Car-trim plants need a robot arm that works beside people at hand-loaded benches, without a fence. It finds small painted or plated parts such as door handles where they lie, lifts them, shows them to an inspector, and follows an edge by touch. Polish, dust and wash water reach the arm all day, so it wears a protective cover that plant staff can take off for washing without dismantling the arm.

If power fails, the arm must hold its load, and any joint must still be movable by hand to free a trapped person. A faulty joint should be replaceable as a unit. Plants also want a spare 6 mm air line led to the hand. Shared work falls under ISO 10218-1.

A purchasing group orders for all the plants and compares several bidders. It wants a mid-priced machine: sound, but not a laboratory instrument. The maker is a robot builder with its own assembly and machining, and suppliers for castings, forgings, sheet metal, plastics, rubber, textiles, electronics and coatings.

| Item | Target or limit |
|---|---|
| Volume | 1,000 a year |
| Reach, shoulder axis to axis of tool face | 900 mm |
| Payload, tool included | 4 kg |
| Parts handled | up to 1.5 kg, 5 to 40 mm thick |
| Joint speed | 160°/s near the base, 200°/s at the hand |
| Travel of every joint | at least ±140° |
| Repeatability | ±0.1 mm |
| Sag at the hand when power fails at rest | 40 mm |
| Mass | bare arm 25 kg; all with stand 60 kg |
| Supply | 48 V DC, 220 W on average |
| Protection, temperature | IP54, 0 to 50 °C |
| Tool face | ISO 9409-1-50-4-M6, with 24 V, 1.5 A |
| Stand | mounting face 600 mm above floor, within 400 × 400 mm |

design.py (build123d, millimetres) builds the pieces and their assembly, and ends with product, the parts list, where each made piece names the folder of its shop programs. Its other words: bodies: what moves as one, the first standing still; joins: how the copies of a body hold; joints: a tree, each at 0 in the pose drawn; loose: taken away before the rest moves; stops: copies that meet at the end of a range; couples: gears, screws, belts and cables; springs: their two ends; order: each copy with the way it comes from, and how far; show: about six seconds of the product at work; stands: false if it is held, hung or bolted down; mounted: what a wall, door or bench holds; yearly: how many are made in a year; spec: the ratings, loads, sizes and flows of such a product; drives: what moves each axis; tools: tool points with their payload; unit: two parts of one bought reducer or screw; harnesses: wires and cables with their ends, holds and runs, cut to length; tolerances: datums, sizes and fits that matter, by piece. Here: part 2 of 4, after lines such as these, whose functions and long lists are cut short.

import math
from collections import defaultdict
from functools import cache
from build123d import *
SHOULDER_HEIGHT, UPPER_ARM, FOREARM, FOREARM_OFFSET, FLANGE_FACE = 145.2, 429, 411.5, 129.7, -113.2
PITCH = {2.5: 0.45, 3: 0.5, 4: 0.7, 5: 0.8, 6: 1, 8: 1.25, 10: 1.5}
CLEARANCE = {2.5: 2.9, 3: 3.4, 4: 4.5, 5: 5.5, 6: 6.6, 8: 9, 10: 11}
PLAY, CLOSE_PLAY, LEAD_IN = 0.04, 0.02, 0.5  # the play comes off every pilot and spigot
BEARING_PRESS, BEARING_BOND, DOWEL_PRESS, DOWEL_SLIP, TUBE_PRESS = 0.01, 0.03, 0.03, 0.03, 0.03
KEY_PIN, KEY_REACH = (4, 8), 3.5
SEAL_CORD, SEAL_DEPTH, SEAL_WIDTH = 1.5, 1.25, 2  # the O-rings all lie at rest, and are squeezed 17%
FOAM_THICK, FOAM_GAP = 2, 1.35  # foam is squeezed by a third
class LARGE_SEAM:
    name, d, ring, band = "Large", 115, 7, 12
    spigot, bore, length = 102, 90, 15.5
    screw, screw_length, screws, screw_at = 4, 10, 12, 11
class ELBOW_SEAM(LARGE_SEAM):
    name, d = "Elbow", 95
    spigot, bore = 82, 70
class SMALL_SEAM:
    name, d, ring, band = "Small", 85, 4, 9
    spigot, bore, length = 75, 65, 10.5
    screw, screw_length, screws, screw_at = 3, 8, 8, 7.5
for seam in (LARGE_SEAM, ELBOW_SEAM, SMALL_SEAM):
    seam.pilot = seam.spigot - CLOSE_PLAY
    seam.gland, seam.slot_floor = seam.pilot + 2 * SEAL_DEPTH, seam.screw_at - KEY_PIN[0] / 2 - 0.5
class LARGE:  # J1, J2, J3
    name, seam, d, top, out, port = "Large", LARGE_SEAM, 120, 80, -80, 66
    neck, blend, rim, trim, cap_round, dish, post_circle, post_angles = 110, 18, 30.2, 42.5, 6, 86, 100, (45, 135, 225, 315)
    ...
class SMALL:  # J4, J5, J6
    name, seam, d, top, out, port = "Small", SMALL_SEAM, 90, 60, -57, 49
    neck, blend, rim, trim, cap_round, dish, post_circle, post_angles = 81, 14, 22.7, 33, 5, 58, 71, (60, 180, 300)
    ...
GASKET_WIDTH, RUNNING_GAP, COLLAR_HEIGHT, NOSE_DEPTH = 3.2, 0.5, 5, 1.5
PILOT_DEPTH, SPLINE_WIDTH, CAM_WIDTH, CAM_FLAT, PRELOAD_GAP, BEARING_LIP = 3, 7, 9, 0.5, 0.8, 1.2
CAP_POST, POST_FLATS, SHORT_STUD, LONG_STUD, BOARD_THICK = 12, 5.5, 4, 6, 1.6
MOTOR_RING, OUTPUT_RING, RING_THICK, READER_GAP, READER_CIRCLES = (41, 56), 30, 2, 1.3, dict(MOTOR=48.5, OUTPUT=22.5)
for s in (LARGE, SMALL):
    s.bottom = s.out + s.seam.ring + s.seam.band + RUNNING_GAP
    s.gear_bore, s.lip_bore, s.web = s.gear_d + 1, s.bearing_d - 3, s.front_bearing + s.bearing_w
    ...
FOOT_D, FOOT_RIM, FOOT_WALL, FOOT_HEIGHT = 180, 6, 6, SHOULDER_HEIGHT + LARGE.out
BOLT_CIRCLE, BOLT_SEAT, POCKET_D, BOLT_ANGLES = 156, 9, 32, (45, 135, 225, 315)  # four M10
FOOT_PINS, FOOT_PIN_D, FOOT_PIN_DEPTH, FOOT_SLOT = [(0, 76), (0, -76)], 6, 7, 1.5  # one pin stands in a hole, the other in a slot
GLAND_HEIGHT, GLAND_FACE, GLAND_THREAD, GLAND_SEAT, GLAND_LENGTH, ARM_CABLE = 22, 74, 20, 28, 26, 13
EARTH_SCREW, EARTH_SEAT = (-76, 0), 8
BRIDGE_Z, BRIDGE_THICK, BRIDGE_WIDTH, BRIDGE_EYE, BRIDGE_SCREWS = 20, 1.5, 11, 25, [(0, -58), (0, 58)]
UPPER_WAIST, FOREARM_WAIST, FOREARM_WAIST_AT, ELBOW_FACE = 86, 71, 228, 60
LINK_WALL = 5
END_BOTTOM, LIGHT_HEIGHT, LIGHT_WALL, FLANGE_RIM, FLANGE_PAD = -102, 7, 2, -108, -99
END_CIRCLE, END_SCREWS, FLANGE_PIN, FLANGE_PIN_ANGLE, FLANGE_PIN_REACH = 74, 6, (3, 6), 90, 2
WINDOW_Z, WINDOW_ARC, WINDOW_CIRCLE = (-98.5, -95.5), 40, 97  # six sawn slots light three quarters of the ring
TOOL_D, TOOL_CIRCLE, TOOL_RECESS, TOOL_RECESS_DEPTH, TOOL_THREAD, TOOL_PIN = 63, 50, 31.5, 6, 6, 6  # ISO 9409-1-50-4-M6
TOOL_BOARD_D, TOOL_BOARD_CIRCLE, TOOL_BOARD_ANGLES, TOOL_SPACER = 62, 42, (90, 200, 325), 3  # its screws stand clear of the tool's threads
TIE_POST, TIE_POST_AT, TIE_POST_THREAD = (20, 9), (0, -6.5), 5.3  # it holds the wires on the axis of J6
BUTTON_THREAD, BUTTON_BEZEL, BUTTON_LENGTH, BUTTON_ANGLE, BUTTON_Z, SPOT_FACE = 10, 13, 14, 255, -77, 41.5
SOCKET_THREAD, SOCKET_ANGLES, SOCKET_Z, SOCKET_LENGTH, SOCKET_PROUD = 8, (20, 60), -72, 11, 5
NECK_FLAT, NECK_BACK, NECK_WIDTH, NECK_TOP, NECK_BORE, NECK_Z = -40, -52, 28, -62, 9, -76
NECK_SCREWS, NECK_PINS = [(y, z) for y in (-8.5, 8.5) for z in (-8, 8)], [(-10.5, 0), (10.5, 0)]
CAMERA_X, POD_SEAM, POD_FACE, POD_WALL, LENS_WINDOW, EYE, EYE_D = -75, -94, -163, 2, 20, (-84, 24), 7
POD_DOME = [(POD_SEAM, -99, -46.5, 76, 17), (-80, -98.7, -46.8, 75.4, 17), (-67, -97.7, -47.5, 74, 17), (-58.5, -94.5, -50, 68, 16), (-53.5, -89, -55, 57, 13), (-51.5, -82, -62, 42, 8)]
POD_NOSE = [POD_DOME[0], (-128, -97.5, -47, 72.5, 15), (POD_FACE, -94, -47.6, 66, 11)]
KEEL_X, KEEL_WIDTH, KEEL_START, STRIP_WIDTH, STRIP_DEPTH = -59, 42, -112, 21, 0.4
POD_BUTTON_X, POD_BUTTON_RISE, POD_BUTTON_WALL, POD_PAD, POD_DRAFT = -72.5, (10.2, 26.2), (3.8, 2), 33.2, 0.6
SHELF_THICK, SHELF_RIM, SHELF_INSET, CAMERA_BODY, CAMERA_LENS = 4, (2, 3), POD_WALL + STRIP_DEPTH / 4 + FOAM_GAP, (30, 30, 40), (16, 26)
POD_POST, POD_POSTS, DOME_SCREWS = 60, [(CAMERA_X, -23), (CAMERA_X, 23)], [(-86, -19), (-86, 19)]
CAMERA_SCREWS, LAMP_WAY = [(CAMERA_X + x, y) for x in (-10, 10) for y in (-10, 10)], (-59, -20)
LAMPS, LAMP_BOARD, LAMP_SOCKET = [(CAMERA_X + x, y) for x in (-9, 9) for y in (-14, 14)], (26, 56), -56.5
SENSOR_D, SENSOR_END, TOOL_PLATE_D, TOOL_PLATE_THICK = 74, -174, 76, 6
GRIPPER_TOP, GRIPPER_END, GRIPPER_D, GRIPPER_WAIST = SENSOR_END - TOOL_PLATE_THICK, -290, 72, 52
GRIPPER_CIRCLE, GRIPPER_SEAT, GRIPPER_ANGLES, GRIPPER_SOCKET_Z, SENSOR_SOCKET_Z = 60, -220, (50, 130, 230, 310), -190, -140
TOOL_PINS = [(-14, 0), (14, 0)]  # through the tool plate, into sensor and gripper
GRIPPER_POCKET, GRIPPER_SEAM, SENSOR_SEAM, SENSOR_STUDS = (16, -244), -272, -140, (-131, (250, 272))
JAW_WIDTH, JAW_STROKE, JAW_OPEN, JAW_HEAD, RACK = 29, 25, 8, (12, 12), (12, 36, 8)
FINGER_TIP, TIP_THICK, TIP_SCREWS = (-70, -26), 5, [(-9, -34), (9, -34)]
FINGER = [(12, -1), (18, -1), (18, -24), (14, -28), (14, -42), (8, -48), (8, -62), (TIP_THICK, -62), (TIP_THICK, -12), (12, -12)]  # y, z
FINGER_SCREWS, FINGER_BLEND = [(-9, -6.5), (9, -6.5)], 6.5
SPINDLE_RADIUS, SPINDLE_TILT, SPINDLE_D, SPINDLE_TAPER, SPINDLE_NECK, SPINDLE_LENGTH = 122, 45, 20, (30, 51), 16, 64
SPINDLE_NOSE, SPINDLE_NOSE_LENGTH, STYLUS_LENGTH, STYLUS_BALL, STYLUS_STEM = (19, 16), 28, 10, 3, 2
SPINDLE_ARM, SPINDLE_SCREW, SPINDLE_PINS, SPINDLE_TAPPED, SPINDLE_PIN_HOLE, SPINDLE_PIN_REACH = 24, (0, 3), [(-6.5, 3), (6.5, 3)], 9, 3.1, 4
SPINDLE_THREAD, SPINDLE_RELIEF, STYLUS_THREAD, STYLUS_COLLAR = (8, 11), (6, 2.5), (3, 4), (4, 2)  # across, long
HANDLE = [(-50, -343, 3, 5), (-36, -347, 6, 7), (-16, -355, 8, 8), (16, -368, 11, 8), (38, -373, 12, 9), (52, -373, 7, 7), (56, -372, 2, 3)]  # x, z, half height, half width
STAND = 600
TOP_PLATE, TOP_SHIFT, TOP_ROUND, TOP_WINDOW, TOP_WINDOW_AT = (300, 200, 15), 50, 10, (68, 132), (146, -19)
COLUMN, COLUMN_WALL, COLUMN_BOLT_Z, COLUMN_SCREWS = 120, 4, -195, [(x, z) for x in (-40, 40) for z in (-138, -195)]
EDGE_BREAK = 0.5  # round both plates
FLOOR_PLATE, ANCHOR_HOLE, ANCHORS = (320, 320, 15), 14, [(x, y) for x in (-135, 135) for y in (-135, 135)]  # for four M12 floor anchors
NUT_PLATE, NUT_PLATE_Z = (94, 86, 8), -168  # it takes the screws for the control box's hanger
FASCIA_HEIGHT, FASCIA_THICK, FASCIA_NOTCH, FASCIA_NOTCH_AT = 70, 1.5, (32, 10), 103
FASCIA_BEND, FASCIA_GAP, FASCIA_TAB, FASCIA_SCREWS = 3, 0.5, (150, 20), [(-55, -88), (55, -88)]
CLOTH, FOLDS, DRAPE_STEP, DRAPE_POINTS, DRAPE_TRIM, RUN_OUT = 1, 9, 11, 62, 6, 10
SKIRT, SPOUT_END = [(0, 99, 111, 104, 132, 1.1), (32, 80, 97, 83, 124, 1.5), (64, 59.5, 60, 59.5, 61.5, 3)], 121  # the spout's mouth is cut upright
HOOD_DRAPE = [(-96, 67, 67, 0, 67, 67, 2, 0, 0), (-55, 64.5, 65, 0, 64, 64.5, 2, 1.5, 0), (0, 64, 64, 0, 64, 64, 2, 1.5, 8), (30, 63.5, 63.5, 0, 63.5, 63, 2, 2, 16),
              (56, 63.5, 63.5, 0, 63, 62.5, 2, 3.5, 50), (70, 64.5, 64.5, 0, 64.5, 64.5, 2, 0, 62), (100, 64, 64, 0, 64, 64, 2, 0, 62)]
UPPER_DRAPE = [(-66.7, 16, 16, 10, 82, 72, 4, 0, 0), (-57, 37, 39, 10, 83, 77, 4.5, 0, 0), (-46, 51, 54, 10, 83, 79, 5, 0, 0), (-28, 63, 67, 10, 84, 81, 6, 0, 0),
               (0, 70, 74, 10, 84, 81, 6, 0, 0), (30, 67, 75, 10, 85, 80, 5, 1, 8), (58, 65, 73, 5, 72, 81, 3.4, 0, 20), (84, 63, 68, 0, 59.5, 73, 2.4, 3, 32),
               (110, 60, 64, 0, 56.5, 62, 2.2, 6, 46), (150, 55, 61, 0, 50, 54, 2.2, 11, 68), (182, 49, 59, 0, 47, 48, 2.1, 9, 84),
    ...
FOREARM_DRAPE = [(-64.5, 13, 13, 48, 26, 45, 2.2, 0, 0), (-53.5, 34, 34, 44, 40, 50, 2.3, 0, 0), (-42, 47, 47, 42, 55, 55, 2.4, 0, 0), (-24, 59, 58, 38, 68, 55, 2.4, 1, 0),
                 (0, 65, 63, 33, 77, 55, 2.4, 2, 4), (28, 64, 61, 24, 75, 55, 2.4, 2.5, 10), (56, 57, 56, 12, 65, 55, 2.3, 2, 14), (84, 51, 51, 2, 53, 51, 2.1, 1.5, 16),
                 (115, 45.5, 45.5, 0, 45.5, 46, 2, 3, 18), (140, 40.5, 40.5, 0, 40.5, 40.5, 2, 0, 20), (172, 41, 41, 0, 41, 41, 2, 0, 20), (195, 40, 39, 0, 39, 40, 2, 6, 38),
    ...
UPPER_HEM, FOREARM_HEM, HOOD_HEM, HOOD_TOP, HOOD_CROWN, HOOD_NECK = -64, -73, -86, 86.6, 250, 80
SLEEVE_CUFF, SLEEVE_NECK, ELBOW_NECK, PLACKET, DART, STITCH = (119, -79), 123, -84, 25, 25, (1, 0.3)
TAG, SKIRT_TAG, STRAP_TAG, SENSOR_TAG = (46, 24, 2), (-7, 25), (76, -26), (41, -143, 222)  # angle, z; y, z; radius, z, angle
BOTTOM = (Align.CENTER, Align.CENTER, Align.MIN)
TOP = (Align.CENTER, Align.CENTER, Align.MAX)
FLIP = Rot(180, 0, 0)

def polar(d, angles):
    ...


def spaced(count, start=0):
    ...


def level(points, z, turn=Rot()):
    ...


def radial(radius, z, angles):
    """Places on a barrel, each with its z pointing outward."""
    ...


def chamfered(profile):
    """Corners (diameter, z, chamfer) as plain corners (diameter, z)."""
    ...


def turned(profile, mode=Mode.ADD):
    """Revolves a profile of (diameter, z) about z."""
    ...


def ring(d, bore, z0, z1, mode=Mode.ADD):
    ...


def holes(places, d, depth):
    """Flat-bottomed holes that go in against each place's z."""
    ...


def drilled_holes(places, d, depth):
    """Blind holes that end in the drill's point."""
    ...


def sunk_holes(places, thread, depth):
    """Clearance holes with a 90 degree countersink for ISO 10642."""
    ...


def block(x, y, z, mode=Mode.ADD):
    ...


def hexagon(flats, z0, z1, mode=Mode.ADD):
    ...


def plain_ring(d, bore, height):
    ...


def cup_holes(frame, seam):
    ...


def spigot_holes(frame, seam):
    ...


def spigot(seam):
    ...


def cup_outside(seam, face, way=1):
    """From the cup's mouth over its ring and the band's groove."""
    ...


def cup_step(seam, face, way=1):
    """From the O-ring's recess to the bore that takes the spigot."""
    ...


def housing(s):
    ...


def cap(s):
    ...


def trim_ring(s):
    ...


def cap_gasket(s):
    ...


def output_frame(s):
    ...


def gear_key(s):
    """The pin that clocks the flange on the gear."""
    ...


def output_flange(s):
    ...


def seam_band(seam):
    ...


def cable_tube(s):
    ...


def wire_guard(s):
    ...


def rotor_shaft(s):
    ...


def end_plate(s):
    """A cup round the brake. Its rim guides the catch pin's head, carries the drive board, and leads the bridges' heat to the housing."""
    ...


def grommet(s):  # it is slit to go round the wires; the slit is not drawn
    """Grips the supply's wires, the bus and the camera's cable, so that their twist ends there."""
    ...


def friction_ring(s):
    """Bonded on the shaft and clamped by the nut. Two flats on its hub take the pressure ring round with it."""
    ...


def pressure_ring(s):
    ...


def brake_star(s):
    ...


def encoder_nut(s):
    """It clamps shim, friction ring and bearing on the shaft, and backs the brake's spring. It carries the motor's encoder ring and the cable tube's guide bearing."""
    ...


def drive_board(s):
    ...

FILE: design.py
def stator(s):
    (z0, z1), bore = s.stack, s.air_gap + 0.5
    with BuildPart() as part:
        ring(s.stator - PLAY, bore, z0, z1)
        turned([(bore + 2, z0 - s.winding, 1), (s.stator - 5, z0 - s.winding, 1), (s.stator - 5, z1 + s.winding, 1), (bore + 2, z1 + s.winding, 1)])
    return part.part


def rotor(s):
    return plain_ring(s.air_gap - 0.5, s.rotor_seat + PLAY, s.stack[1] - s.stack[0])


def gear_holes(s):
    holes(level(polar(s.gear_circle, spaced(s.gear_screws)), s.gear_seat), CLEARANCE[s.gear_screw], s.gear_flange)


def roller_outer_ring(s):
    with BuildPart() as part:
        ring(s.case_d, s.rollers + 0.1, s.gear_face + NOSE_DEPTH + 1, s.gear_seat - s.gear_flange)
        ring(s.gear_d, s.rollers + 0.1, s.gear_seat - s.gear_flange, s.gear_seat - SPLINE_WIDTH)
        gear_holes(s)
        roller_track(s, 0.1, Mode.SUBTRACT)
    return part.part


def roller_track(s, play, mode):  # the row of crossed rollers is drawn as one ring
    middle, size = s.gear_face + s.inner_ring / 2 + 1, s.inner_ring / 4 + play
    turned([(s.rollers - 2 * size, middle), (s.rollers, middle - size), (s.rollers + 2 * size, middle), (s.rollers, middle + size)], mode)


def roller_inner_ring(s):
    with BuildPart() as part:
        ring(s.nose - CLOSE_PLAY, s.tube, s.gear_face, s.gear_face + s.inner_ring)
        ring(s.rollers, s.tube, s.gear_face + NOSE_DEPTH + 1, s.gear_face + s.inner_ring)
        roller_track(s, 0, Mode.ADD)
        holes(level(polar(s.out_circle, spaced(s.out_screws)), s.gear_face, FLIP), s.out_screw, s.inner_ring - 1)
        holes([gear_key(s) * FLIP], KEY_PIN[0] + 2 * PLAY, KEY_REACH + 1)
    return part.part


def circular_spline(s):  # the teeth of both splines are not drawn
    with BuildPart() as part:
        ring(s.gear_d, s.spline + 0.2, s.gear_seat - SPLINE_WIDTH, s.gear_seat)
        turned([(s.spline + 0.2, s.gear_seat), (s.gear_pilot - PLAY, s.gear_seat), (s.gear_pilot - PLAY, s.gear_seat + PILOT_DEPTH - 0.5, LEAD_IN), (s.spline + 0.2, s.gear_seat + PILOT_DEPTH - 0.5)])
        gear_holes(s)
    return part.part


def flexspline(s):
    floor = s.gear_face + s.inner_ring
    with BuildPart() as part:
        ring(s.out_circle, s.tube + 1, floor, floor + 3)
        ring(s.spline, s.tube + 1, floor + 2.4, floor + 3)
        ring(s.spline, s.spline - 1.2, floor + 3, s.gear_seat)
    return part.part


def wave_generator(s):
    low = s.cam_top - CAM_WIDTH
    with BuildPart() as part:
        with BuildSketch(Plane.XY.offset(low)):
            Ellipse(s.spline / 2 - 0.7, s.spline / 2 - 1.3)
            Circle(s.cam_bore / 2, mode=Mode.SUBTRACT)
        extrude(amount=CAM_WIDTH)
        ring(s.cam_bore + 5, s.cam_bore, low - s.shaft_seal_width, low)  # seat for the shaft seal
        block((s.cam_bore / 2 + CLOSE_PLAY - CAM_FLAT, s.shaft / 2 + 1), (-5, 5), (low, s.cam_top - 1.2))
    return part.part


def make_motor_encoder_ring():
    return plain_ring(*MOTOR_RING[::-1], RING_THICK)


def output_encoder_ring(s):
    """Its hub stops on the guide bearing's inner ring."""
    with BuildPart() as part:
        ring(OUTPUT_RING, s.tube - TUBE_PRESS, RUNNING_GAP, RING_THICK)
        ring(s.tube + 2, s.tube - TUBE_PRESS, 0, RUNNING_GAP)
    return part.part


def make_large_housing():
    return housing(LARGE)


def make_small_housing():
    return housing(SMALL)


def make_large_cap():
    return cap(LARGE)


def make_small_cap():
    return cap(SMALL)


def make_large_trim_ring():
    return trim_ring(LARGE)


def make_small_trim_ring():
    return trim_ring(SMALL)


def make_large_cap_gasket():
    return cap_gasket(LARGE)


def make_small_cap_gasket():
    return cap_gasket(SMALL)


def make_large_output_flange():
    return output_flange(LARGE)


def make_small_output_flange():
    return output_flange(SMALL)


def make_large_cable_tube():
    return cable_tube(LARGE)


def make_small_cable_tube():
    return cable_tube(SMALL)


def make_large_wire_guard():
    return wire_guard(LARGE)


def make_small_wire_guard():
    return wire_guard(SMALL)


def make_large_grommet():
    return grommet(LARGE)


def make_small_grommet():
    return grommet(SMALL)


def make_large_rotor_shaft():
    return rotor_shaft(LARGE)


def make_small_rotor_shaft():
    return rotor_shaft(SMALL)


def make_large_end_plate():
    return end_plate(LARGE)


def make_small_end_plate():
    return end_plate(SMALL)


def make_large_friction_ring():
    return friction_ring(LARGE)


def make_small_friction_ring():
    return friction_ring(SMALL)


def make_large_pressure_ring():
    return pressure_ring(LARGE)


def make_small_pressure_ring():
    return pressure_ring(SMALL)


def make_large_brake_star():
    return brake_star(LARGE)


def make_small_brake_star():
    return brake_star(SMALL)


def make_large_encoder_nut():
    return encoder_nut(LARGE)


def make_small_encoder_nut():
    return encoder_nut(SMALL)


def make_large_drive_board():
    return drive_board(LARGE)


def make_small_drive_board():
    return drive_board(SMALL)


def make_large_seam_band():
    return seam_band(LARGE_SEAM)


def make_elbow_seam_band():
    return seam_band(ELBOW_SEAM)


def make_small_seam_band():
    return seam_band(SMALL_SEAM)


# ================================================================ foot and links
def foot_pockets():
    """Round the four bolts and the cable gland."""
    with BuildPart() as part:
        with Locations(*level(polar(BOLT_CIRCLE, BOLT_ANGLES), BOLT_SEAT)):
            Cone(POCKET_D / 2 - 2, POCKET_D / 2 + 1, FOOT_HEIGHT - BOLT_SEAT, align=BOTTOM)
        fillet(part.edges().group_by(Axis.Z)[0], 2)
        with BuildSketch(Plane.XY.offset(FOOT_RIM + 1)):
            with Locations((GLAND_FACE + 16.5, 0)):
                RectangleRounded(30, GLAND_SEAT + 3, 3)
        extrude(amount=GLAND_SEAT + 2, taper=-2)
    return part.part


def foot_skin():
    with BuildPart() as part:
        turned([(0, 0), (FOOT_D, 0), (FOOT_D, FOOT_RIM), (LARGE_SEAM.d, FOOT_HEIGHT), (0, FOOT_HEIGHT)])
        add(foot_pockets(), mode=Mode.SUBTRACT)
    return part.part


def foot_room():
    """The hollow under the cone, less the columns behind the bolt pockets, the pins, the wire bridge and the gland."""
    top = FOOT_HEIGHT + LARGE_SEAM.length + 5
    with BuildPart() as part:
        turned([(0, -5), (FOOT_D - 2 * FOOT_WALL, -5), (FOOT_D - 2 * FOOT_WALL - 1, FOOT_RIM - 1), (LARGE_SEAM.d - 2 * FOOT_WALL + 6, FOOT_HEIGHT - 8),
                (LARGE_SEAM.bore - 2.4, FOOT_HEIGHT - 5), (LARGE_SEAM.bore - 4, top), (0, top)])
        with Locations(*level(polar(BOLT_CIRCLE, BOLT_ANGLES), -5)):
            Cone(POCKET_D / 2 + 2, POCKET_D / 2 + 6, FOOT_HEIGHT + 2, align=BOTTOM, mode=Mode.SUBTRACT)
        with Locations(*level(FOOT_PINS, -5), Pos(*EARTH_SCREW, EARTH_SEAT)):
            Cone(10, 12, 50, align=BOTTOM, mode=Mode.SUBTRACT)
        with Locations(*level(BRIDGE_SCREWS, BRIDGE_Z)):
            Cone(8, 9.5, FOOT_HEIGHT - BRIDGE_Z, align=BOTTOM, mode=Mode.SUBTRACT)
        with BuildSketch(Plane.XY.offset(-5)):
            with Locations((GLAND_FACE + 6, 0)):
                RectangleRounded(28, GLAND_SEAT + 12, 4)
        extrude(amount=FOOT_HEIGHT - 10, taper=-2, mode=Mode.SUBTRACT)
    return part.part


def gland_frame():
    return Pos(GLAND_FACE, 0, GLAND_HEIGHT) * Rot(0, 90, 0)


def make_cable_gland():
    with BuildPart() as part:
        turned([(0, -9), (GLAND_THREAD, -9), (GLAND_THREAD, 8), (23, 8), (23, GLAND_LENGTH, 3), (0, GLAND_LENGTH)])
        hexagon(24, 0, 5)
        holes([Pos(0, 0, GLAND_LENGTH)], ARM_CABLE, GLAND_LENGTH + 9)
    return part.part


def foot_slot():
    with BuildSketch() as slot:
        with Locations(FOOT_PINS[1]):
            SlotCenterToCenter(FOOT_SLOT, FOOT_PIN_D + PLAY, rotation=90)
    return slot.sketch


def make_foot():
    with BuildPart() as part:
        add(foot_skin())
        add(foot_room(), mode=Mode.SUBTRACT)
        ring(LARGE_SEAM.bore, 0, FOOT_HEIGHT - 6, FOOT_HEIGHT, Mode.SUBTRACT)
        add(Pos(0, 0, FOOT_HEIGHT) * spigot(LARGE_SEAM))
        holes(level(polar(BOLT_CIRCLE, BOLT_ANGLES), BOLT_SEAT), CLEARANCE[10], BOLT_SEAT)
        drilled_holes(level(FOOT_PINS[:1], 0, FLIP), FOOT_PIN_D + DOWEL_SLIP, FOOT_PIN_DEPTH)
        extrude(foot_slot(), FOOT_PIN_DEPTH, mode=Mode.SUBTRACT)
        holes([Pos(*EARTH_SCREW, EARTH_SEAT) * FLIP, *level(BRIDGE_SCREWS, BRIDGE_Z, FLIP)], 4, 8)
        holes([gland_frame()], GLAND_THREAD, 14)
        holes([gland_frame() * FLIP], GLAND_SEAT, 20)
    return part.part


def make_wire_bridge():
    """Its grommet holds the wires on the axis of J1, so that their twist ends ahead of the crimps."""
    with BuildPart() as part:
        with BuildSketch() as plan:
            SlotCenterToCenter(math.dist(*BRIDGE_SCREWS), BRIDGE_WIDTH, rotation=90)
            Circle(BRIDGE_EYE / 2)
            fillet([v for v in plan.vertices() if 1 < abs(v.Y) < BRIDGE_EYE], 6)
            Circle(LARGE.tube_bore / 2, mode=Mode.SUBTRACT)
        extrude(amount=BRIDGE_THICK)
        holes(level(BRIDGE_SCREWS, BRIDGE_THICK), CLEARANCE[4], BRIDGE_THICK)
    return part.part


# An arm tube: the seam at each end, its length, the diameter and place of its waist, and the angle between its two key pins.
UPPER_TUBE = (LARGE_SEAM, LARGE_SEAM, UPPER_ARM - 2 * LARGE.port, UPPER_WAIST, UPPER_ARM / 2 - LARGE.port, 0)
FOREARM_TUBE = (ELBOW_SEAM, SMALL_SEAM, FOREARM - ELBOW_FACE - SMALL.port, FOREARM_WAIST, FOREARM_WAIST_AT - ELBOW_FACE, 180)


def waisted(start, waist, end, mode=Mode.ADD):
    """Revolves two end profiles that an arc through the waist joins."""
    first, last = ([(-d / 2, z) for d, z in chamfered(p)] for p in (start, end))
    with BuildSketch(Plane.XZ) as half:
        with BuildLine():
            Polyline(*last, *first)
            ThreePointArc(first[-1], (-waist[0] / 2, waist[1]), last[0])
        make_face()
    revolve(half.sketch, Axis.Z, mode=mode)


def tube_end(seam, face, way):
    return [(0, face), *cup_outside(seam, face, way)[1:], (seam.d, face + way * (seam.ring + seam.band))]


def tube_mouth(seam, face, way):
    depth = seam.length + RUNNING_GAP
    return [(0, face), (seam.gland + 2 * LEAD_IN, face), (seam.gland, face + way * LEAD_IN), *cup_step(seam, face, way),
            (seam.spigot, face + way * (depth + 6)), (seam.d - 2 * LINK_WALL - 2, face + way * (depth + 10))]


def tube_cups(tube):
    first, last, length, *_, turn = tube
    return [(Pos(), first), (Pos(0, 0, length) * FLIP * Rot(0, 0, turn), last)]


def arm_tube(tube):
    first, last, length, waist, waist_at, _ = tube
    with BuildPart() as part:
        waisted(tube_end(first, 0, 1), (waist, waist_at), tube_end(last, length, -1)[::-1])
        waisted(tube_mouth(first, 0, 1), (waist - 2 * LINK_WALL, waist_at), tube_mouth(last, length, -1)[::-1], Mode.SUBTRACT)
        for frame, seam in tube_cups(tube):
            cup_holes(frame, seam)
    return part.part


def make_upper_arm():
    return arm_tube(UPPER_TUBE)


def make_forearm():
    return arm_tube(FOREARM_TUBE)


ELBOW_PORT = Pos(ELBOW_FACE, 0, -FOREARM_OFFSET) * Rot(0, 90, 0)


@cache
def elbow_bend(wall=0):
    """Circles fanned about the bend's inner corner, from the J3 flange to the forearm."""
    with BuildPart() as part:
        for k in range(7):
            share = (1 - math.cos(math.pi * k / 6)) / 2
            reach = ELBOW_FACE + (FOREARM_OFFSET + LARGE.out - ELBOW_FACE) * share
            with BuildSketch(Plane(Pos(ELBOW_FACE, 0, LARGE.out) * Rot(0, -15 * k, 0) * Pos(-reach, 0, 0) * Rot(0, 0, 30))):
                Circle((LARGE_SEAM.d + (ELBOW_SEAM.d - LARGE_SEAM.d) * k / 6) / 2 - wall)
        loft()
    return part.part


@cache
def elbow_room():
    with BuildPart() as part:
        add(elbow_bend(LINK_WALL))
        split(bisect_by=Plane.XY.offset(LARGE.out - 6), keep=Keep.BOTTOM)
        split(bisect_by=Plane.YZ.offset(ELBOW_FACE - 6), keep=Keep.BOTTOM)
        for place, seam in ((Pos(0, 0, LARGE.out), LARGE_SEAM), (ELBOW_PORT, ELBOW_SEAM)):
            with Locations(place * Pos(0, 0, -8)):
                Cylinder(seam.bore / 2, 48, align=BOTTOM)
    return part.part


def make_elbow():
    with BuildPart() as part:
        add(elbow_bend())
        add(elbow_room(), mode=Mode.SUBTRACT)
        add(Pos(0, 0, LARGE.out) * spigot(LARGE_SEAM))
        add(ELBOW_PORT * spigot(ELBOW_SEAM))
    return part.part


# ================================================================ end module and camera pod
NECK = Pos(NECK_FLAT, 0, NECK_Z) * Rot(0, -90, 0) * Rot(0, 0, -90)  # x across the neck, z toward the pod
POD_BUTTON_PLACES = [Pos(POD_BUTTON_X, POD_PAD, POD_SEAM) * Rot(POD_DRAFT, 0, 0) * Pos(0, wall, rise) * Rot(-90, 0, 0) for rise, wall in zip(POD_BUTTON_RISE, POD_BUTTON_WALL)]
END_PROFILE = [(SMALL_SEAM.bore, END_BOTTOM, 0.3), (SMALL_SEAM.d - 2 * LIGHT_WALL, END_BOTTOM, 0.3), (SMALL_SEAM.d - 2 * LIGHT_WALL, END_BOTTOM + LIGHT_HEIGHT),
               (SMALL_SEAM.d, END_BOTTOM + LIGHT_HEIGHT), (SMALL_SEAM.d, SMALL.out, 0.3), (SMALL_SEAM.pilot, SMALL.out),
               (SMALL_SEAM.pilot, SMALL.out + SMALL_SEAM.length, LEAD_IN), (SMALL_SEAM.bore, SMALL.out + SMALL_SEAM.length)]
TOOL_BOARD_TOP = FLANGE_PAD + TOOL_SPACER + BOARD_THICK
FLANGE_PILOT, FLANGE_KEY = SMALL_SEAM.bore - CLOSE_PLAY, level(polar(END_CIRCLE + 1, [FLANGE_PIN_ANGLE]), END_BOTTOM)[0]
TOOL_FLANGE_PROFILE = [(0, FLANGE_FACE + TOOL_RECESS_DEPTH), (TOOL_RECESS, FLANGE_FACE + TOOL_RECESS_DEPTH), (TOOL_RECESS, FLANGE_FACE, LEAD_IN), (TOOL_D, FLANGE_FACE, LEAD_IN),
                       (TOOL_D, FLANGE_RIM), (SMALL_SEAM.d, FLANGE_RIM, 2), (SMALL_SEAM.d, END_BOTTOM), (FLANGE_PILOT, END_BOTTOM), (FLANGE_PILOT, FLANGE_PAD, 0.3), (0, FLANGE_PAD)]


def make_end_housing():
    with BuildPart() as part:
        turned(END_PROFILE)
        spigot_holes(output_frame(SMALL), SMALL_SEAM)
        holes(level(polar(END_CIRCLE, spaced(END_SCREWS)), END_BOTTOM, FLIP), 3, 8.5)
        holes([FLANGE_KEY * FLIP], FLANGE_PIN[0] + DOWEL_SLIP, FLANGE_PIN_REACH + 0.5)
        with Locations(*level(polar(WINDOW_CIRCLE, spaced(END_SCREWS, 30)), WINDOW_Z[0])):
            Cylinder(WINDOW_ARC / 2, WINDOW_Z[1] - WINDOW_Z[0], align=BOTTOM, mode=Mode.SUBTRACT)
        for places, thread, seat in ((radial(SPOT_FACE, BUTTON_Z, [BUTTON_ANGLE]), BUTTON_THREAD, BUTTON_BEZEL + 1), (radial(SPOT_FACE, SOCKET_Z, SOCKET_ANGLES), SOCKET_THREAD, 14)):
            holes(places, thread, 12)
            holes([p * FLIP for p in places], seat, 3)
        block((NECK_BACK, NECK_FLAT), (-NECK_WIDTH, NECK_WIDTH), (POD_SEAM, NECK_TOP), Mode.SUBTRACT)
        holes([NECK], NECK_BORE, 12)
        holes([NECK * Pos(*p) for p in NECK_SCREWS], 3, 12)
        holes([NECK * Pos(*p) for p in NECK_PINS], 3 - DOWEL_PRESS, 12)
    return part.part


def make_light_ring():
    bore = SMALL_SEAM.d - 2 * LIGHT_WALL + 0.2
    with BuildPart() as part:
        turned([(bore, 0), (SMALL_SEAM.d, 0), (SMALL_SEAM.d - 0.2, LIGHT_HEIGHT - 0.1), (bore + 0.2, LIGHT_HEIGHT - 0.1)])
    return part.part


def make_tool_flange():  # ISO 9409-1-50-4-M6
    with BuildPart() as part:
        turned(TOOL_FLANGE_PROFILE)
        ring(FLANGE_PILOT + 2 * SEAL_WIDTH, FLANGE_PILOT, END_BOTTOM - SEAL_DEPTH, END_BOTTOM, Mode.SUBTRACT)
        drilled_holes([FLANGE_KEY], FLANGE_PIN[0] - DOWEL_PRESS, FLANGE_PIN[1] - FLANGE_PIN_REACH)
        holes(level(polar(TOOL_CIRCLE, spaced(4, 45)), FLANGE_FACE, FLIP), TOOL_THREAD, 9.5)
        holes(level(polar(TOOL_CIRCLE, [180]), FLANGE_FACE, FLIP), TOOL_PIN, 7)
        rim_screws = level(polar(END_CIRCLE, spaced(END_SCREWS)), FLANGE_RIM, FLIP)
        holes(rim_screws, CLEARANCE[3], END_BOTTOM - FLANGE_RIM)
        holes(rim_screws, 6, 3)
        holes(level(polar(TOOL_BOARD_CIRCLE, TOOL_BOARD_ANGLES), FLANGE_PAD), 3, 7)
        holes(level([TIE_POST_AT], FLANGE_PAD), 3, TIE_POST_THREAD)
    return part.part


def make_tool_board():
    with BuildPart() as part:
        Cylinder(TOOL_BOARD_D / 2, BOARD_THICK, align=BOTTOM)
        holes(level([*polar(TOOL_BOARD_CIRCLE, TOOL_BOARD_ANGLES), TIE_POST_AT], BOARD_THICK), 3.2, BOARD_THICK)
    return part.part


def make_wrist_button():
    with BuildPart() as part:
        turned([(0, -BUTTON_LENGTH), (BUTTON_THREAD - 2, -BUTTON_LENGTH), (BUTTON_THREAD - 2, -10), (BUTTON_THREAD, -10), (BUTTON_THREAD, 0), (BUTTON_BEZEL, 0),
                (BUTTON_BEZEL, 3, 1.2), (9, 3), (9, 2), (8, 2), (8, 3.6, 0.6), (0, 3.6)])
    return part.part


def make_button_nut():
    with BuildPart() as part:
        hexagon(BUTTON_THREAD + 2, -2, 0)
        holes([Pos()], BUTTON_THREAD, 2)
    return part.part


def tool_socket():  # M8, IEC 61076-2-104
    with BuildPart() as part:
        Cylinder(SOCKET_THREAD / 2, SOCKET_LENGTH, align=TOP)
        hexagon(11, 0, 3)
        ring(9, 0, 3, SOCKET_PROUD)
    return part.part


def pod_plan(inset):
    """The pod's outline at its seam, set in."""
    _, x0, x1, width, corner = POD_DOME[0]
    with BuildSketch(mode=Mode.PRIVATE) as plan:
        with Locations(((x0 + x1) / 2, 0)):
            RectangleRounded(x1 - x0 - 2 * inset, width - 2 * inset, corner - inset)
    return plan.sketch


def shelf_plan():
    with BuildSketch(mode=Mode.PRIVATE) as plan:
        add(pod_plan(SHELF_INSET))
        with Locations(((NECK_BACK + NECK_FLAT) / 2, 0)):
            Rectangle(NECK_FLAT - NECK_BACK, NECK_WIDTH)
        fillet([v for v in plan.vertices() if NECK_BACK < v.X < NECK_FLAT - 1 and abs(abs(v.Y) - NECK_WIDTH / 2) < 0.1], 3.2)
    return plan.sketch


def make_camera_bracket():
    """A neck and a shelf; the shelf's rim stands behind the seam of the two shells, and takes a knock on either."""
    shelf = POD_SEAM + SHELF_THICK
    with BuildPart() as part:
        with BuildSketch(Plane.XY.offset(POD_SEAM)):
            add(shelf_plan())
        extrude(amount=SHELF_THICK)
        with BuildSketch(Plane.XY.offset(POD_SEAM)):
            add(pod_plan(SHELF_INSET))
            add(pod_plan(SHELF_INSET + SHELF_RIM[0]), mode=Mode.SUBTRACT)
        extrude(amount=-SHELF_RIM[1])
        block((NECK_BACK, NECK_FLAT), (-NECK_WIDTH / 2, NECK_WIDTH / 2), (POD_SEAM, NECK_TOP))
        holes(level([(CAMERA_X, 0)], shelf), 14, SHELF_THICK)
        holes(level([LAMP_WAY], shelf), NECK_BORE, SHELF_THICK)
        holes(level(CAMERA_SCREWS + DOME_SCREWS, shelf), CLEARANCE[3], SHELF_THICK)
        holes(level(POD_POSTS, shelf), 3, SHELF_THICK)
        for points, d in (([(0, 0)], NECK_BORE), (NECK_SCREWS, CLEARANCE[3]), (NECK_PINS, 3 + DOWEL_SLIP)):
            holes([NECK * Pos(*p) * FLIP for p in points], d, NECK_FLAT - NECK_BACK)
    return part.part


def make_pod_seal():
    """Foam tape round the shelf and over the neck."""
    half = NECK_WIDTH / 2 + FOAM_THICK
    with BuildPart() as part:
        with BuildSketch(Plane.XY.offset(POD_SEAM - SHELF_RIM[1])):
            add(pod_plan(SHELF_INSET - FOAM_THICK))
            add(pod_plan(SHELF_INSET), mode=Mode.SUBTRACT)
        extrude(amount=SHELF_RIM[1] + SHELF_THICK)
        block((NECK_BACK, NECK_BACK + 5), (-half, half), (POD_SEAM, NECK_TOP + FOAM_THICK))
        block((NECK_BACK, NECK_FLAT), (-NECK_WIDTH / 2, NECK_WIDTH / 2), (POD_SEAM, NECK_TOP), Mode.SUBTRACT)
        add(make_camera_bracket(), mode=Mode.SUBTRACT)
    return part.part


def pod_body(rows, inset=0):
    """The pod lofted from its seam to a closed end; with an inset, the room inside."""
    with BuildPart() as part:
        length = rows[-1][0] - POD_SEAM
        for z, x0, x1, width, corner in rows:
            with BuildSketch(Plane.XY.offset(z - inset * (z - POD_SEAM) / abs(length))):
                with Locations(((x0 + x1) / 2, 0)):
                    RectangleRounded(x1 - x0 - 2 * inset, width - 2 * inset, corner - inset)
        loft()
    return part.part


@cache
def dome_skin():
    with BuildPart() as strip:  # the shallow band that runs over the dome and holds the buttons
        with BuildSketch(Plane.XZ):
            with Locations((POD_BUTTON_X, POD_SEAM + 37)):
                SlotCenterToCenter(50, STRIP_WIDTH, rotation=90)
        extrude(amount=50, both=True)
        add(pod_body(POD_DOME, STRIP_DEPTH), mode=Mode.SUBTRACT)
    with BuildPart() as part:
        add(pod_body(POD_DOME))
        add(strip.part, mode=Mode.SUBTRACT)
    return part.part


@cache
def dome_room():
    with BuildPart() as part:
        add(pod_body(POD_DOME, POD_WALL + STRIP_DEPTH / 2))
        with BuildSketch(Plane.XY.offset(POD_SEAM + SHELF_THICK)):  # pad behind the buttons
            with Locations((POD_BUTTON_X, POD_PAD + 5 - SHELF_THICK * math.tan(math.radians(POD_DRAFT)))):
                Rectangle(STRIP_WIDTH - 2, 10)
        extrude(amount=45, taper=-POD_DRAFT, mode=Mode.SUBTRACT)
        bosses = level(DOME_SCREWS, POD_SEAM + SHELF_THICK)
        with Locations(*bosses):
            Cone(2.9, 3.35, 45, align=BOTTOM, mode=Mode.SUBTRACT)
            Cone(1.2, 1.05, 12, align=BOTTOM)
    return part.part


def neck_slot():
    half = NECK_WIDTH / 2 + FOAM_GAP
    with BuildPart() as part:
        block((NECK_BACK - 4, 0), (-half, half), (POD_SEAM, NECK_TOP + FOAM_GAP))
    return part.part


def make_pod_dome():
    with BuildPart() as part:
        add(dome_skin())
        add(dome_room(), mode=Mode.SUBTRACT)
        add(neck_slot(), mode=Mode.SUBTRACT)
        holes(POD_BUTTON_PLACES, BUTTON_THREAD + 0.2, 4)
        holes([p * FLIP for p in POD_BUTTON_PLACES], BUTTON_BEZEL + 1, 5)
    return part.part


@cache
def nose_body(inset=0):
    """The pod's front, fluted on both sides of the keel that faces the tool."""
    with BuildPart() as flute:
        with BuildSketch(Plane.XY.offset(POD_FACE - 5)):
            with Locations((KEEL_X + 15, KEEL_WIDTH / 2 + 15)):
                RectangleRounded(30 + 2 * inset, 30 + 2 * inset, 6 + inset)
        extrude(amount=KEEL_START - POD_FACE + 5 + inset, taper=1)
        fillet(flute.edges().group_by(Axis.Z)[-1], 3 + inset)
    with BuildPart() as part:
        add(pod_body(POD_NOSE, inset))
        add([flute.part, flute.part.mirror(Plane.XZ)], mode=Mode.SUBTRACT)
    return part.part


LAMP_Z = POD_SEAM - POD_POST


@cache
def nose_room():
    with BuildPart() as part:
        add(nose_body(POD_WALL))
        with Locations(*level(POD_POSTS, POD_FACE)):
            Cone(4, 3.6, LAMP_Z - BOARD_THICK - POD_FACE, align=BOTTOM, mode=Mode.SUBTRACT)
        fillet(part.edges().group_by(Axis.Z)[0], POD_WALL / 2)
    return part.part


def nose_holes():
    holes(level([(CAMERA_X, 0)], POD_FACE, FLIP), LENS_WINDOW - 3, POD_WALL + 0.5)
    holes(level(LAMPS, POD_FACE, FLIP), 8, POD_WALL + 0.5)
    sunk_holes(level(POD_POSTS, POD_FACE, FLIP), 3, 10)

def make_pod_nose():
    with BuildPart() as part:
        add(nose_body())
        add(nose_room(), mode=Mode.SUBTRACT)
        nose_holes()
    return part.part


def make_pod_face():
    """The white diffuser in front of the lamps."""
    _, x0, x1, width, corner = POD_NOSE[-1]
    with BuildPart() as part:
        with BuildSketch():
            with Locations(((x0 + x1) / 2, 0)):
                RectangleRounded(x1 - x0, width, corner)
            with Locations(*[(KEEL_X + 15, side * (KEEL_WIDTH / 2 + 15)) for side in (-1, 1)]):
                RectangleRounded(30, 30, 6, mode=Mode.SUBTRACT)
        extrude(amount=POD_WALL)
        holes(level([(CAMERA_X, 0)], POD_WALL), LENS_WINDOW + 0.2, POD_WALL)
        holes(level([EYE], POD_WALL), EYE_D + 0.2, POD_WALL)
    return part.part


def make_lamp_board():
    with BuildPart() as part:
        with BuildSketch() as plan:
            Rectangle(*LAMP_BOARD)
            with Locations((LAMP_BOARD[0] / 2, 0)):
                Rectangle(20, 24)
            fillet(plan.vertices(), 2)
            Circle(CAMERA_LENS[0] / 2 + 1, mode=Mode.SUBTRACT)
        extrude(amount=BOARD_THICK)
        holes(level([(x - CAMERA_X, y) for x, y in POD_POSTS], BOARD_THICK), 3.2, BOARD_THICK)
    return part.part


def make_camera():
    with BuildPart() as part:
        Box(*CAMERA_BODY, align=TOP)
        fillet(part.edges().filter_by(Axis.Z), 2)
        ring(CAMERA_LENS[0], 0, -CAMERA_BODY[2] - CAMERA_LENS[1], -CAMERA_BODY[2])
        holes(level([(x - CAMERA_X, y) for x, y in CAMERA_SCREWS], 0), 3, 6)
    return part.part


# ================================================================ tool
SPINDLE_SEAT, SPINDLE_FACE = Pos(0, SPINDLE_RADIUS, GRIPPER_TOP), Rot(-SPINDLE_TILT, 0, 0)
SPINDLE, ARM_END = SPINDLE_SEAT * Rot(SPINDLE_TILT, 0, 0), Pos(0, SPINDLE_RADIUS, TOOL_PLATE_THICK)
SPINDLE_PROFILE = [(0, -SPINDLE_LENGTH - SPINDLE_THREAD[1]), (SPINDLE_THREAD[0], -SPINDLE_LENGTH - SPINDLE_THREAD[1], 0.8), (SPINDLE_THREAD[0], -SPINDLE_LENGTH),
                   (SPINDLE_NECK, -SPINDLE_LENGTH, 0.3), (SPINDLE_NECK, -SPINDLE_TAPER[1]), (SPINDLE_D, -SPINDLE_TAPER[0]), (SPINDLE_D, SPINDLE_D / 2 - 1), (0, SPINDLE_D / 2 - 1)]
SPINDLE_NOSE_PROFILE = [(0, -SPINDLE_NOSE_LENGTH), (SPINDLE_NOSE[1], -SPINDLE_NOSE_LENGTH, 1.5), (SPINDLE_NOSE[0], -10), (SPINDLE_NOSE[0], 0, LEAD_IN), (0, 0)]
SENSOR_OUTLET, GRIPPER_OUTLET = radial(SENSOR_D / 2 - 2, SENSOR_SOCKET_Z, [90]) + radial(GRIPPER_D / 2 - 2, GRIPPER_SOCKET_Z, [-20])
SENSOR_SEAT, SENSOR_TAG_PLACE = FLANGE_FACE - 8, radial(*SENSOR_TAG[:2], SENSOR_TAG[2:])[0]


def make_force_sensor():
    gap = SENSOR_END + 16
    with BuildPart() as part:
        turned([(0, FLANGE_FACE + 4), (TOOL_RECESS - PLAY, FLANGE_FACE + 4, LEAD_IN), (TOOL_RECESS - PLAY, FLANGE_FACE), (SENSOR_D - 4, FLANGE_FACE, 1), (SENSOR_D - 4, FLANGE_FACE - 14),
                (SENSOR_D, FLANGE_FACE - 14, 1), (SENSOR_D, gap + 1), (SENSOR_D - 4, gap + 1), (SENSOR_D - 4, gap - 1), (SENSOR_D, gap - 1), (SENSOR_D, SENSOR_END, 1), (0, SENSOR_END)])
        bolts = polar(TOOL_CIRCLE, spaced(4, 45))
        holes(level(bolts, FLANGE_FACE), CLEARANCE[6], 10)
        holes(level(bolts, SENSOR_SEAT), 11, SENSOR_SEAT - SENSOR_END)
        holes(level(polar(TOOL_CIRCLE, [180]), FLANGE_FACE), TOOL_PIN + PLAY, 7)
        holes(level(polar(TOOL_CIRCLE, spaced(4)), SENSOR_END, FLIP), 5, 10)
        holes(level(TOOL_PINS, SENSOR_END, FLIP), TOOL_PIN + PLAY, 5)
        ring(SENSOR_D + 1, SENSOR_D - 1, SENSOR_SEAM - 0.3, SENSOR_SEAM + 0.3, Mode.SUBTRACT)
        with Locations(*radial(SENSOR_D / 2, *SENSOR_STUDS)):  # screw heads
            Cylinder(2, 2)
        with Locations(SENSOR_OUTLET):
            Cylinder(4.5, 6, align=BOTTOM)
        with Locations(SENSOR_TAG_PLACE):  # pad for the tag
            Box(20, 12, 5, align=TOP)
    return part.part


def make_tool_plate():
    """It lies between sensor and gripper; its arm carries the tracing spindle."""
    with BuildPart() as part:
        with BuildSketch() as plan:
            Circle(TOOL_PLATE_D / 2)
            with Locations((0, (SPINDLE_RADIUS + SPINDLE_SCREW[1]) / 2)):
                SlotCenterToCenter(SPINDLE_RADIUS + SPINDLE_SCREW[1], SPINDLE_ARM, rotation=90)
            fillet([v for v in plan.vertices() if 1 < v.Y < TOOL_PLATE_D / 2], SPINDLE_ARM / 2)
        extrude(amount=TOOL_PLATE_THICK)
        sunk_holes(level(polar(TOOL_CIRCLE, spaced(4)), 0, FLIP), 5, TOOL_PLATE_THICK)
        holes(level(polar(GRIPPER_CIRCLE, GRIPPER_ANGLES), TOOL_PLATE_THICK), 5, TOOL_PLATE_THICK)
        holes(level(TOOL_PINS, TOOL_PLATE_THICK), TOOL_PIN - DOWEL_PRESS, TOOL_PLATE_THICK)
        holes([ARM_END * Pos(*SPINDLE_SCREW)], CLEARANCE[5], TOOL_PLATE_THICK)
        holes([ARM_END * Pos(*p) for p in SPINDLE_PINS], 3 - DOWEL_PRESS, TOOL_PLATE_THICK)
    return part.part


def make_gripper():  # its motor and gearing are not drawn
    radius, (width, length, height) = GRIPPER_D / 2, RACK
    with BuildPart() as part:
        with BuildSketch(Plane.XZ):
            with BuildLine():
                Polyline((radius, GRIPPER_END + 12), (radius, GRIPPER_END + 2), (radius - 2, GRIPPER_END), (0, GRIPPER_END), (0, GRIPPER_TOP), (radius, GRIPPER_TOP), (radius, GRIPPER_SEAT - 6))
                Spline((radius, GRIPPER_SEAT - 6), (GRIPPER_WAIST / 2, GRIPPER_END + 38), (radius, GRIPPER_END + 12), tangents=[(0, -1), (0, -1)])
            make_face()
        revolve(axis=Axis.Z)
        bolts = polar(GRIPPER_CIRCLE, GRIPPER_ANGLES)
        holes(level(bolts, GRIPPER_TOP), CLEARANCE[5], GRIPPER_TOP - GRIPPER_SEAT)
        for pocket, start in (GRIPPER_POCKET, (10, GRIPPER_END)):  # round the screws' heads, and the ways to them
            with BuildSketch(Plane.XY.offset(start)):
                with Locations(*[Rot(0, 0, a) * Pos(GRIPPER_CIRCLE / 2 + 5, 0) for a in GRIPPER_ANGLES]):
                    SlotCenterToCenter(10, pocket)
            extrude(amount=GRIPPER_SEAT - start, mode=Mode.SUBTRACT)
        holes(level(TOOL_PINS, GRIPPER_TOP), TOOL_PIN + PLAY, 5)
        ring(GRIPPER_D + 1, GRIPPER_D - 5, GRIPPER_SEAM - 0.4, GRIPPER_SEAM + 0.4, Mode.SUBTRACT)
        with Locations(*[(side * (width / 2 + 1), 0, GRIPPER_END) for side in (-1, 1)]):  # T-slots for the racks
            Box(width - 2.9, GRIPPER_D, height, align=BOTTOM, mode=Mode.SUBTRACT)
            with Locations((0, 0, height / 2 - 0.05)):
                Box(width + 0.1, GRIPPER_D, height / 2 + 0.1, align=BOTTOM, mode=Mode.SUBTRACT)
        with Locations(GRIPPER_OUTLET):
            Cylinder(4.5, 8, align=BOTTOM)
    return part.part


def make_gripper_jaw():
    """A rack with the finger's seat; its gripping side is at y = 0."""
    (width, length, height), end = RACK, (RACK[1] - JAW_STROKE) / 2
    with BuildPart() as part:
        block((1, 1 + width), (end - length, end), (height / 2, height))
        block((2.5, width - 0.5), (end - length, end), (0, height))
        block((2.5, width - 0.5), (0, end), (-1, 0))
        block((-JAW_WIDTH / 2, JAW_WIDTH / 2), (0, JAW_HEAD[0]), (-JAW_HEAD[1], -0.5))
        holes([Pos(x, JAW_HEAD[0], z) * Rot(-90, 0, 0) for x, z in FINGER_SCREWS], 3, 8)
    return part.part


def make_finger():
    with BuildPart() as part:
        with BuildSketch(Plane.YZ) as side:
            Polygon(*FINGER[::-1], align=None)
            fillet([side.vertices().sort_by_distance(FINGER[k])[0] for k in (3, 5)], FINGER_BLEND)
        extrude(amount=JAW_WIDTH / 2, both=True)
        holes([Pos(x, FINGER[1][0], z) * Rot(-90, 0, 0) for x, z in FINGER_SCREWS], CLEARANCE[3], 8)
        holes([Pos(x, FINGER[3][0], z) * Rot(-90, 0, 0) for x, z in TIP_SCREWS], CLEARANCE[3], FINGER[3][0])
    return part.part


def make_finger_tip():
    """The blade that grips the work, and is changed with it."""
    with BuildPart() as part:
        block((-JAW_WIDTH / 2, JAW_WIDTH / 2), FINGER_TIP, (0, TIP_THICK))
        fillet(part.edges().filter_by(Axis.Z), 1)
        holes(level(TIP_SCREWS, TIP_THICK), 3, TIP_THICK)
    return part.part


def make_spindle():
    """Its head is cut on the slant, and sits on two pins under the tool plate's arm."""
    with BuildPart() as part:
        turned(SPINDLE_PROFILE)
        ring(SPINDLE_NECK, SPINDLE_RELIEF[0], -SPINDLE_LENGTH - SPINDLE_RELIEF[1], -SPINDLE_LENGTH, Mode.SUBTRACT)
        split(bisect_by=Plane(SPINDLE_FACE), keep=Keep.BOTTOM)
        holes([SPINDLE_FACE * Pos(*SPINDLE_SCREW)], 5, SPINDLE_TAPPED)
        drilled_holes([SPINDLE_FACE * Pos(*p) for p in SPINDLE_PINS], SPINDLE_PIN_HOLE, SPINDLE_PIN_REACH + 0.5)
    return part.part


def make_spindle_nose():
    with BuildPart() as part:
        turned(SPINDLE_NOSE_PROFILE)
        for place, (thread, length) in ((Pos(), SPINDLE_THREAD), (Pos(0, 0, -SPINDLE_NOSE_LENGTH) * FLIP, STYLUS_THREAD)):
            holes([place], thread, length + 2 * PITCH[thread])
    return part.part


def make_stylus():
    (thread, length), (collar, height), centre = STYLUS_THREAD, STYLUS_COLLAR, STYLUS_BALL / 2 - STYLUS_LENGTH
    with BuildPart() as part:
        turned([(0, length), (thread, length, 0.3), (thread, 0), (collar, 0), (collar, -height), (STYLUS_STEM, -height - 1), (STYLUS_STEM, centre), (0, centre)])
        with Locations((0, 0, centre)):
            Sphere(STYLUS_BALL / 2)
    return part.part


def make_door_handle():
    with BuildPart() as part:
        for x, z, height, width in HANDLE:
            with BuildSketch(Plane.YZ.offset(x)):
                with Locations((0, z)):
                    Ellipse(width + 1.5, height)
        loft()
        block((-60, 60), (-JAW_OPEN, JAW_OPEN), (-400, -330), Mode.INTERSECT)
    return part.part


# ================================================================ pedestal
FASCIA_PLACES = [Pos(TOP_SHIFT, 0, -TOP_PLATE[2]) * Rot(0, 0, a) for a in (0, 180)]
FRONT = Rot(90, 0, 0)


def make_top_plate():
    with BuildPart() as part:
        with BuildSketch():
            with Locations((TOP_SHIFT, 0)):
                RectangleRounded(*TOP_PLATE[:2], TOP_ROUND)
            with Locations(TOP_WINDOW_AT):
                RectangleRounded(*TOP_WINDOW, 8, mode=Mode.SUBTRACT)
        extrude(amount=-TOP_PLATE[2])
        chamfer(part.edges().group_by(Axis.Z)[-1], EDGE_BREAK)
        holes(level(polar(BOLT_CIRCLE, BOLT_ANGLES), 0), 10, TOP_PLATE[2])
        drilled_holes(level(FOOT_PINS, 0), FOOT_PIN_D - DOWEL_PRESS, 8)
        holes([p * Pos(*q) * FLIP for p in FASCIA_PLACES for q in FASCIA_SCREWS], 5, 8.5)
    return part.part


def square_tube(width, z0, z1):
    with BuildSketch(Plane.XY.offset(z0)) as section:
        RectangleRounded(width, width, 2 * COLUMN_WALL)
        RectangleRounded(width - 2 * COLUMN_WALL, width - 2 * COLUMN_WALL, COLUMN_WALL, mode=Mode.SUBTRACT)
    extrude(section.sketch, z1 - z0)


def make_column():
    with BuildPart() as part:
        square_tube(COLUMN, FLOOR_PLATE[2] - STAND, -TOP_PLATE[2])
        sunk_holes([Pos(x, -COLUMN / 2, z) * FRONT for x, z in COLUMN_SCREWS], 5, COLUMN_WALL)
        holes([Pos(0, -COLUMN / 2, COLUMN_BOLT_Z) * FRONT], CLEARANCE[8], COLUMN_WALL)
    return part.part


def make_nut_plate():
    thick = NUT_PLATE[2]
    with BuildPart() as part:
        with BuildSketch():
            RectangleRounded(*NUT_PLATE[:2], 4)
        extrude(amount=thick)
        holes([Pos(x, z - NUT_PLATE_Z, thick) for x, z in COLUMN_SCREWS], 5, thick)
        holes([Pos(0, COLUMN_BOLT_Z - NUT_PLATE_Z, thick)], 8, thick)
    return part.part


def make_floor_plate():
    with BuildPart() as part:
        with BuildSketch():
            RectangleRounded(*FLOOR_PLATE[:2], 20)
            with Locations(*ANCHORS):
                Circle(ANCHOR_HOLE / 2, mode=Mode.SUBTRACT)
            Circle(30, mode=Mode.SUBTRACT)
        extrude(amount=FLOOR_PLATE[2])
        chamfer(part.edges().group_by(Axis.Z)[-1], EDGE_BREAK)
    return part.part


def make_fascia():
    """Half of the apron under the top plate, with a tab bent in for two screws."""
    length, depth, t = TOP_PLATE[0], TOP_PLATE[1], FASCIA_THICK
    with BuildPart() as part:
        with BuildSketch():
            RectangleRounded(length, depth, TOP_ROUND)
            RectangleRounded(length - 2 * t, depth - 2 * t, TOP_ROUND - t, mode=Mode.SUBTRACT)
        extrude(amount=-FASCIA_HEIGHT)
        split(bisect_by=Plane.XZ.offset(FASCIA_GAP), keep=Keep.TOP)
        with Locations((FASCIA_NOTCH_AT, -depth / 2, 0)):
            Box(FASCIA_NOTCH[0], 4 * t, FASCIA_NOTCH[1], align=TOP, mode=Mode.SUBTRACT)
        with Locations((0, -depth / 2, 0)):
            Box(FASCIA_TAB[0] + 4, 4 * t, FASCIA_BEND + 2 * t, align=TOP, mode=Mode.SUBTRACT)
        with BuildSketch(Plane.YZ):
            with Locations((-depth / 2, 0)):
                RectangleRounded(60, 60, FASCIA_BEND + t, align=(Align.MIN, Align.MAX))
                with Locations((t, -t)):
                    RectangleRounded(60, 60, FASCIA_BEND, align=(Align.MIN, Align.MAX), mode=Mode.SUBTRACT)
                Rectangle(FASCIA_TAB[1], FASCIA_BEND + 2 * t, align=(Align.MIN, Align.MAX), mode=Mode.INTERSECT)
        extrude(amount=FASCIA_TAB[0] / 2, both=True)
        holes(level(FASCIA_SCREWS, 0), 6, t)
    return part.part


# ================================================================ sleeve and straps
def closed_curve(points):
    return Face(Wire([Edge.make_spline([Vector(p) for p in points], periodic=True, parameters=list(range(len(points) + 1)))]))


def cloth_at(rows, x, angle):
    """A point of the cloth round a link; the folds wind along it and die out under the straps."""
    a, b = next(((a, b) for a, b in zip(rows, rows[1:]) if x <= b[0]), rows[-2:])
    _, minus, plus, widest, front, back, squareness, fold, turn = (u + (v - u) * (x - a[0]) / (b[0] - a[0]) for u, v in zip(a, b))
    across, along, wound = math.sin(math.radians(angle)), math.cos(math.radians(angle)), math.radians(angle - turn)
    reach = (abs(across) ** squareness + abs(along) ** squareness) ** (-1 / squareness)
    swell = fold * ((1 + math.sin(FOLDS * wound + math.sin(2 * wound))) / 2) ** 1.5
    return Vector(x, ((plus if across > 0 else minus) * reach + swell) * across, widest + ((back if along > 0 else front) * reach + swell) * along)


def under_cloth(rows, x, angle, inset):
    normal = (cloth_at(rows, x + 4, angle) - cloth_at(rows, x - 4, angle)).cross(cloth_at(rows, x, angle + 1) - cloth_at(rows, x, angle - 1)).normalized()
    spot = cloth_at(rows, x, angle) - normal * inset / (1 - normal.X**2)
    return spot.Y, spot.Z


def drape(rows, side, inset):
    """The cloth's outside, or with an inset the room under it. The loft runs out straight beyond both ends, and is trimmed."""
    first, last = rows[0][0], rows[-1][0]
    stations = [first - k * DRAPE_STEP for k in range(RUN_OUT, -1, -1)]
    for x in (first + k / 4 for k in range(int(4 * (last - first)))):  # evenly spaced along the cloth
        if sum((cloth_at(rows, x, angle) - cloth_at(rows, stations[-1], angle)).length for angle in spaced(20)) >= 20 * DRAPE_STEP:
            stations.append(x)
    stations += [stations[-1] + k * DRAPE_STEP for k in range(1, RUN_OUT)]
    with BuildPart() as part:
        for x in stations:
            with BuildSketch(Plane.YZ.offset(x)):
                add(closed_curve([under_cloth(rows, min(max(x, first), last), angle, inset) for angle in spaced(DRAPE_POINTS, -90 * side)]))
        loft()
        split(bisect_by=Plane.YZ.offset(first + DRAPE_TRIM + inset), keep=Keep.TOP)
        split(bisect_by=Plane.YZ.offset(last - DRAPE_TRIM - inset), keep=Keep.BOTTOM)
    return part.part


@cache
def upper_sleeve_form(side, inset=0):
    with BuildPart() as part:
        add(drape(UPPER_DRAPE, side, inset))
        split(bisect_by=Plane.XY.offset(UPPER_HEM + inset), keep=Keep.TOP)
        with Locations(*level([(0, 0), (UPPER_ARM, 0)], SLEEVE_CUFF[1] - inset, Rot(0, 0, -90 * side))):
            Cylinder(SLEEVE_CUFF[0] / 2 - inset, UPPER_HEM - SLEEVE_CUFF[1] + 2 * inset, align=BOTTOM)
    return part.part


@cache
def forearm_sleeve_form(side, inset=0):
    with BuildPart() as part:
        add(Pos(0, 0, -FOREARM_OFFSET) * drape(FOREARM_DRAPE, side, inset))
        for x, z in (((-FOREARM, FOREARM / 2), FOREARM_HEM - inset), ((FOREARM / 2, 2 * FOREARM), FOREARM_HEM + inset)):  # shut round the neck, open at the wrist
            block(x, (-FOREARM, FOREARM), (z, 0), Mode.SUBTRACT)
        with Locations(Pos(0, 0, ELBOW_NECK + inset) * Rot(0, 0, -90 * side)):
            Cylinder(SLEEVE_NECK / 2 - inset, FOREARM_HEM - ELBOW_NECK, align=BOTTOM)
    return part.part


@cache
def hood_form(side, inset=0):
    with BuildPart() as part:
        add(Rot(0, -90, 0) * drape(HOOD_DRAPE, side, inset))
        with Locations(Pos(0, 0, HOOD_TOP - HOOD_CROWN) * Rot(0, 90, 0)):
            Sphere(HOOD_CROWN - inset, mode=Mode.INTERSECT)
        with BuildSketch(Plane.YZ.offset(HOOD_NECK + inset)):
            with Locations(Rot(0, 0, 90 + 90 * side)):
                Circle(SLEEVE_NECK / 2 - inset)
        extrude(amount=5 - HOOD_NECK)
        split(bisect_by=Plane.XY.offset(HOOD_HEM - inset), keep=Keep.TOP)
    return part.part


def placket(form, span):  # its two tapes are drawn as one strip, as thick as the cloth
    with BuildPart() as part:
        add(form(1, -CLOTH))
        block(span[0], (-PLACKET / 2, PLACKET / 2), span[1], Mode.INTERSECT)
        add(form(1), mode=Mode.SUBTRACT)
    return part.part


def panel(form, side):
    """One of the two panels that are sewn together round a link."""
    with BuildPart() as part:
        add(form(side))
        split(bisect_by=Plane.XZ, keep=Keep.BOTTOM if side > 0 else Keep.TOP)
        add(form(side, CLOTH), mode=Mode.SUBTRACT)
    return part.part


def make_left_hood_panel():
    return panel(hood_form, 1)


def make_right_hood_panel():
    return panel(hood_form, -1)


def make_left_sleeve_panel():
    return panel(upper_sleeve_form, -1)


def make_right_sleeve_panel():
    return panel(upper_sleeve_form, 1)


def make_lower_sleeve_panel():
    return panel(forearm_sleeve_form, -1)


def make_upper_sleeve_panel():
    width, depth = STITCH
    with BuildPart() as dart:  # the seam that shapes the cloth over the elbow
        block((DART, DART + width), (0, 100), (-2 * FOREARM_OFFSET, ELBOW_NECK - 20))
        add(Pos(0, -depth, depth) * forearm_sleeve_form(1), mode=Mode.SUBTRACT)
    with BuildPart() as part:
        add(panel(forearm_sleeve_form, 1))
        add(dart.part, mode=Mode.SUBTRACT)
    return part.part


@cache
def skirt_form(side, inset=0):
    """A cone over the foot that swells toward the cable."""
    with BuildPart() as part:
        for z, back, reach, half, spout, thick in SKIRT:
            hem = [((reach - (1 + thick) / 2 * inset if x > 0 else back - 1.2 * inset) * x, (half - 1.2 * inset) * y) for x, y in polar(2, spaced(16, -90 * side))]
            hem[4 * side] = (spout - thick * inset, 0)
            with BuildSketch(Plane.XY.offset(z)):
                add(closed_curve(hem))
        loft()
    return part.part


def skirt_panel(side):
    with BuildPart() as part:
        add(panel(skirt_form, side))
        split(bisect_by=Plane.YZ.offset(SPOUT_END), keep=Keep.BOTTOM)
    return part.part


def make_skirt():
    return skirt_panel(-1)


def make_skirt_back():
    return skirt_panel(1)
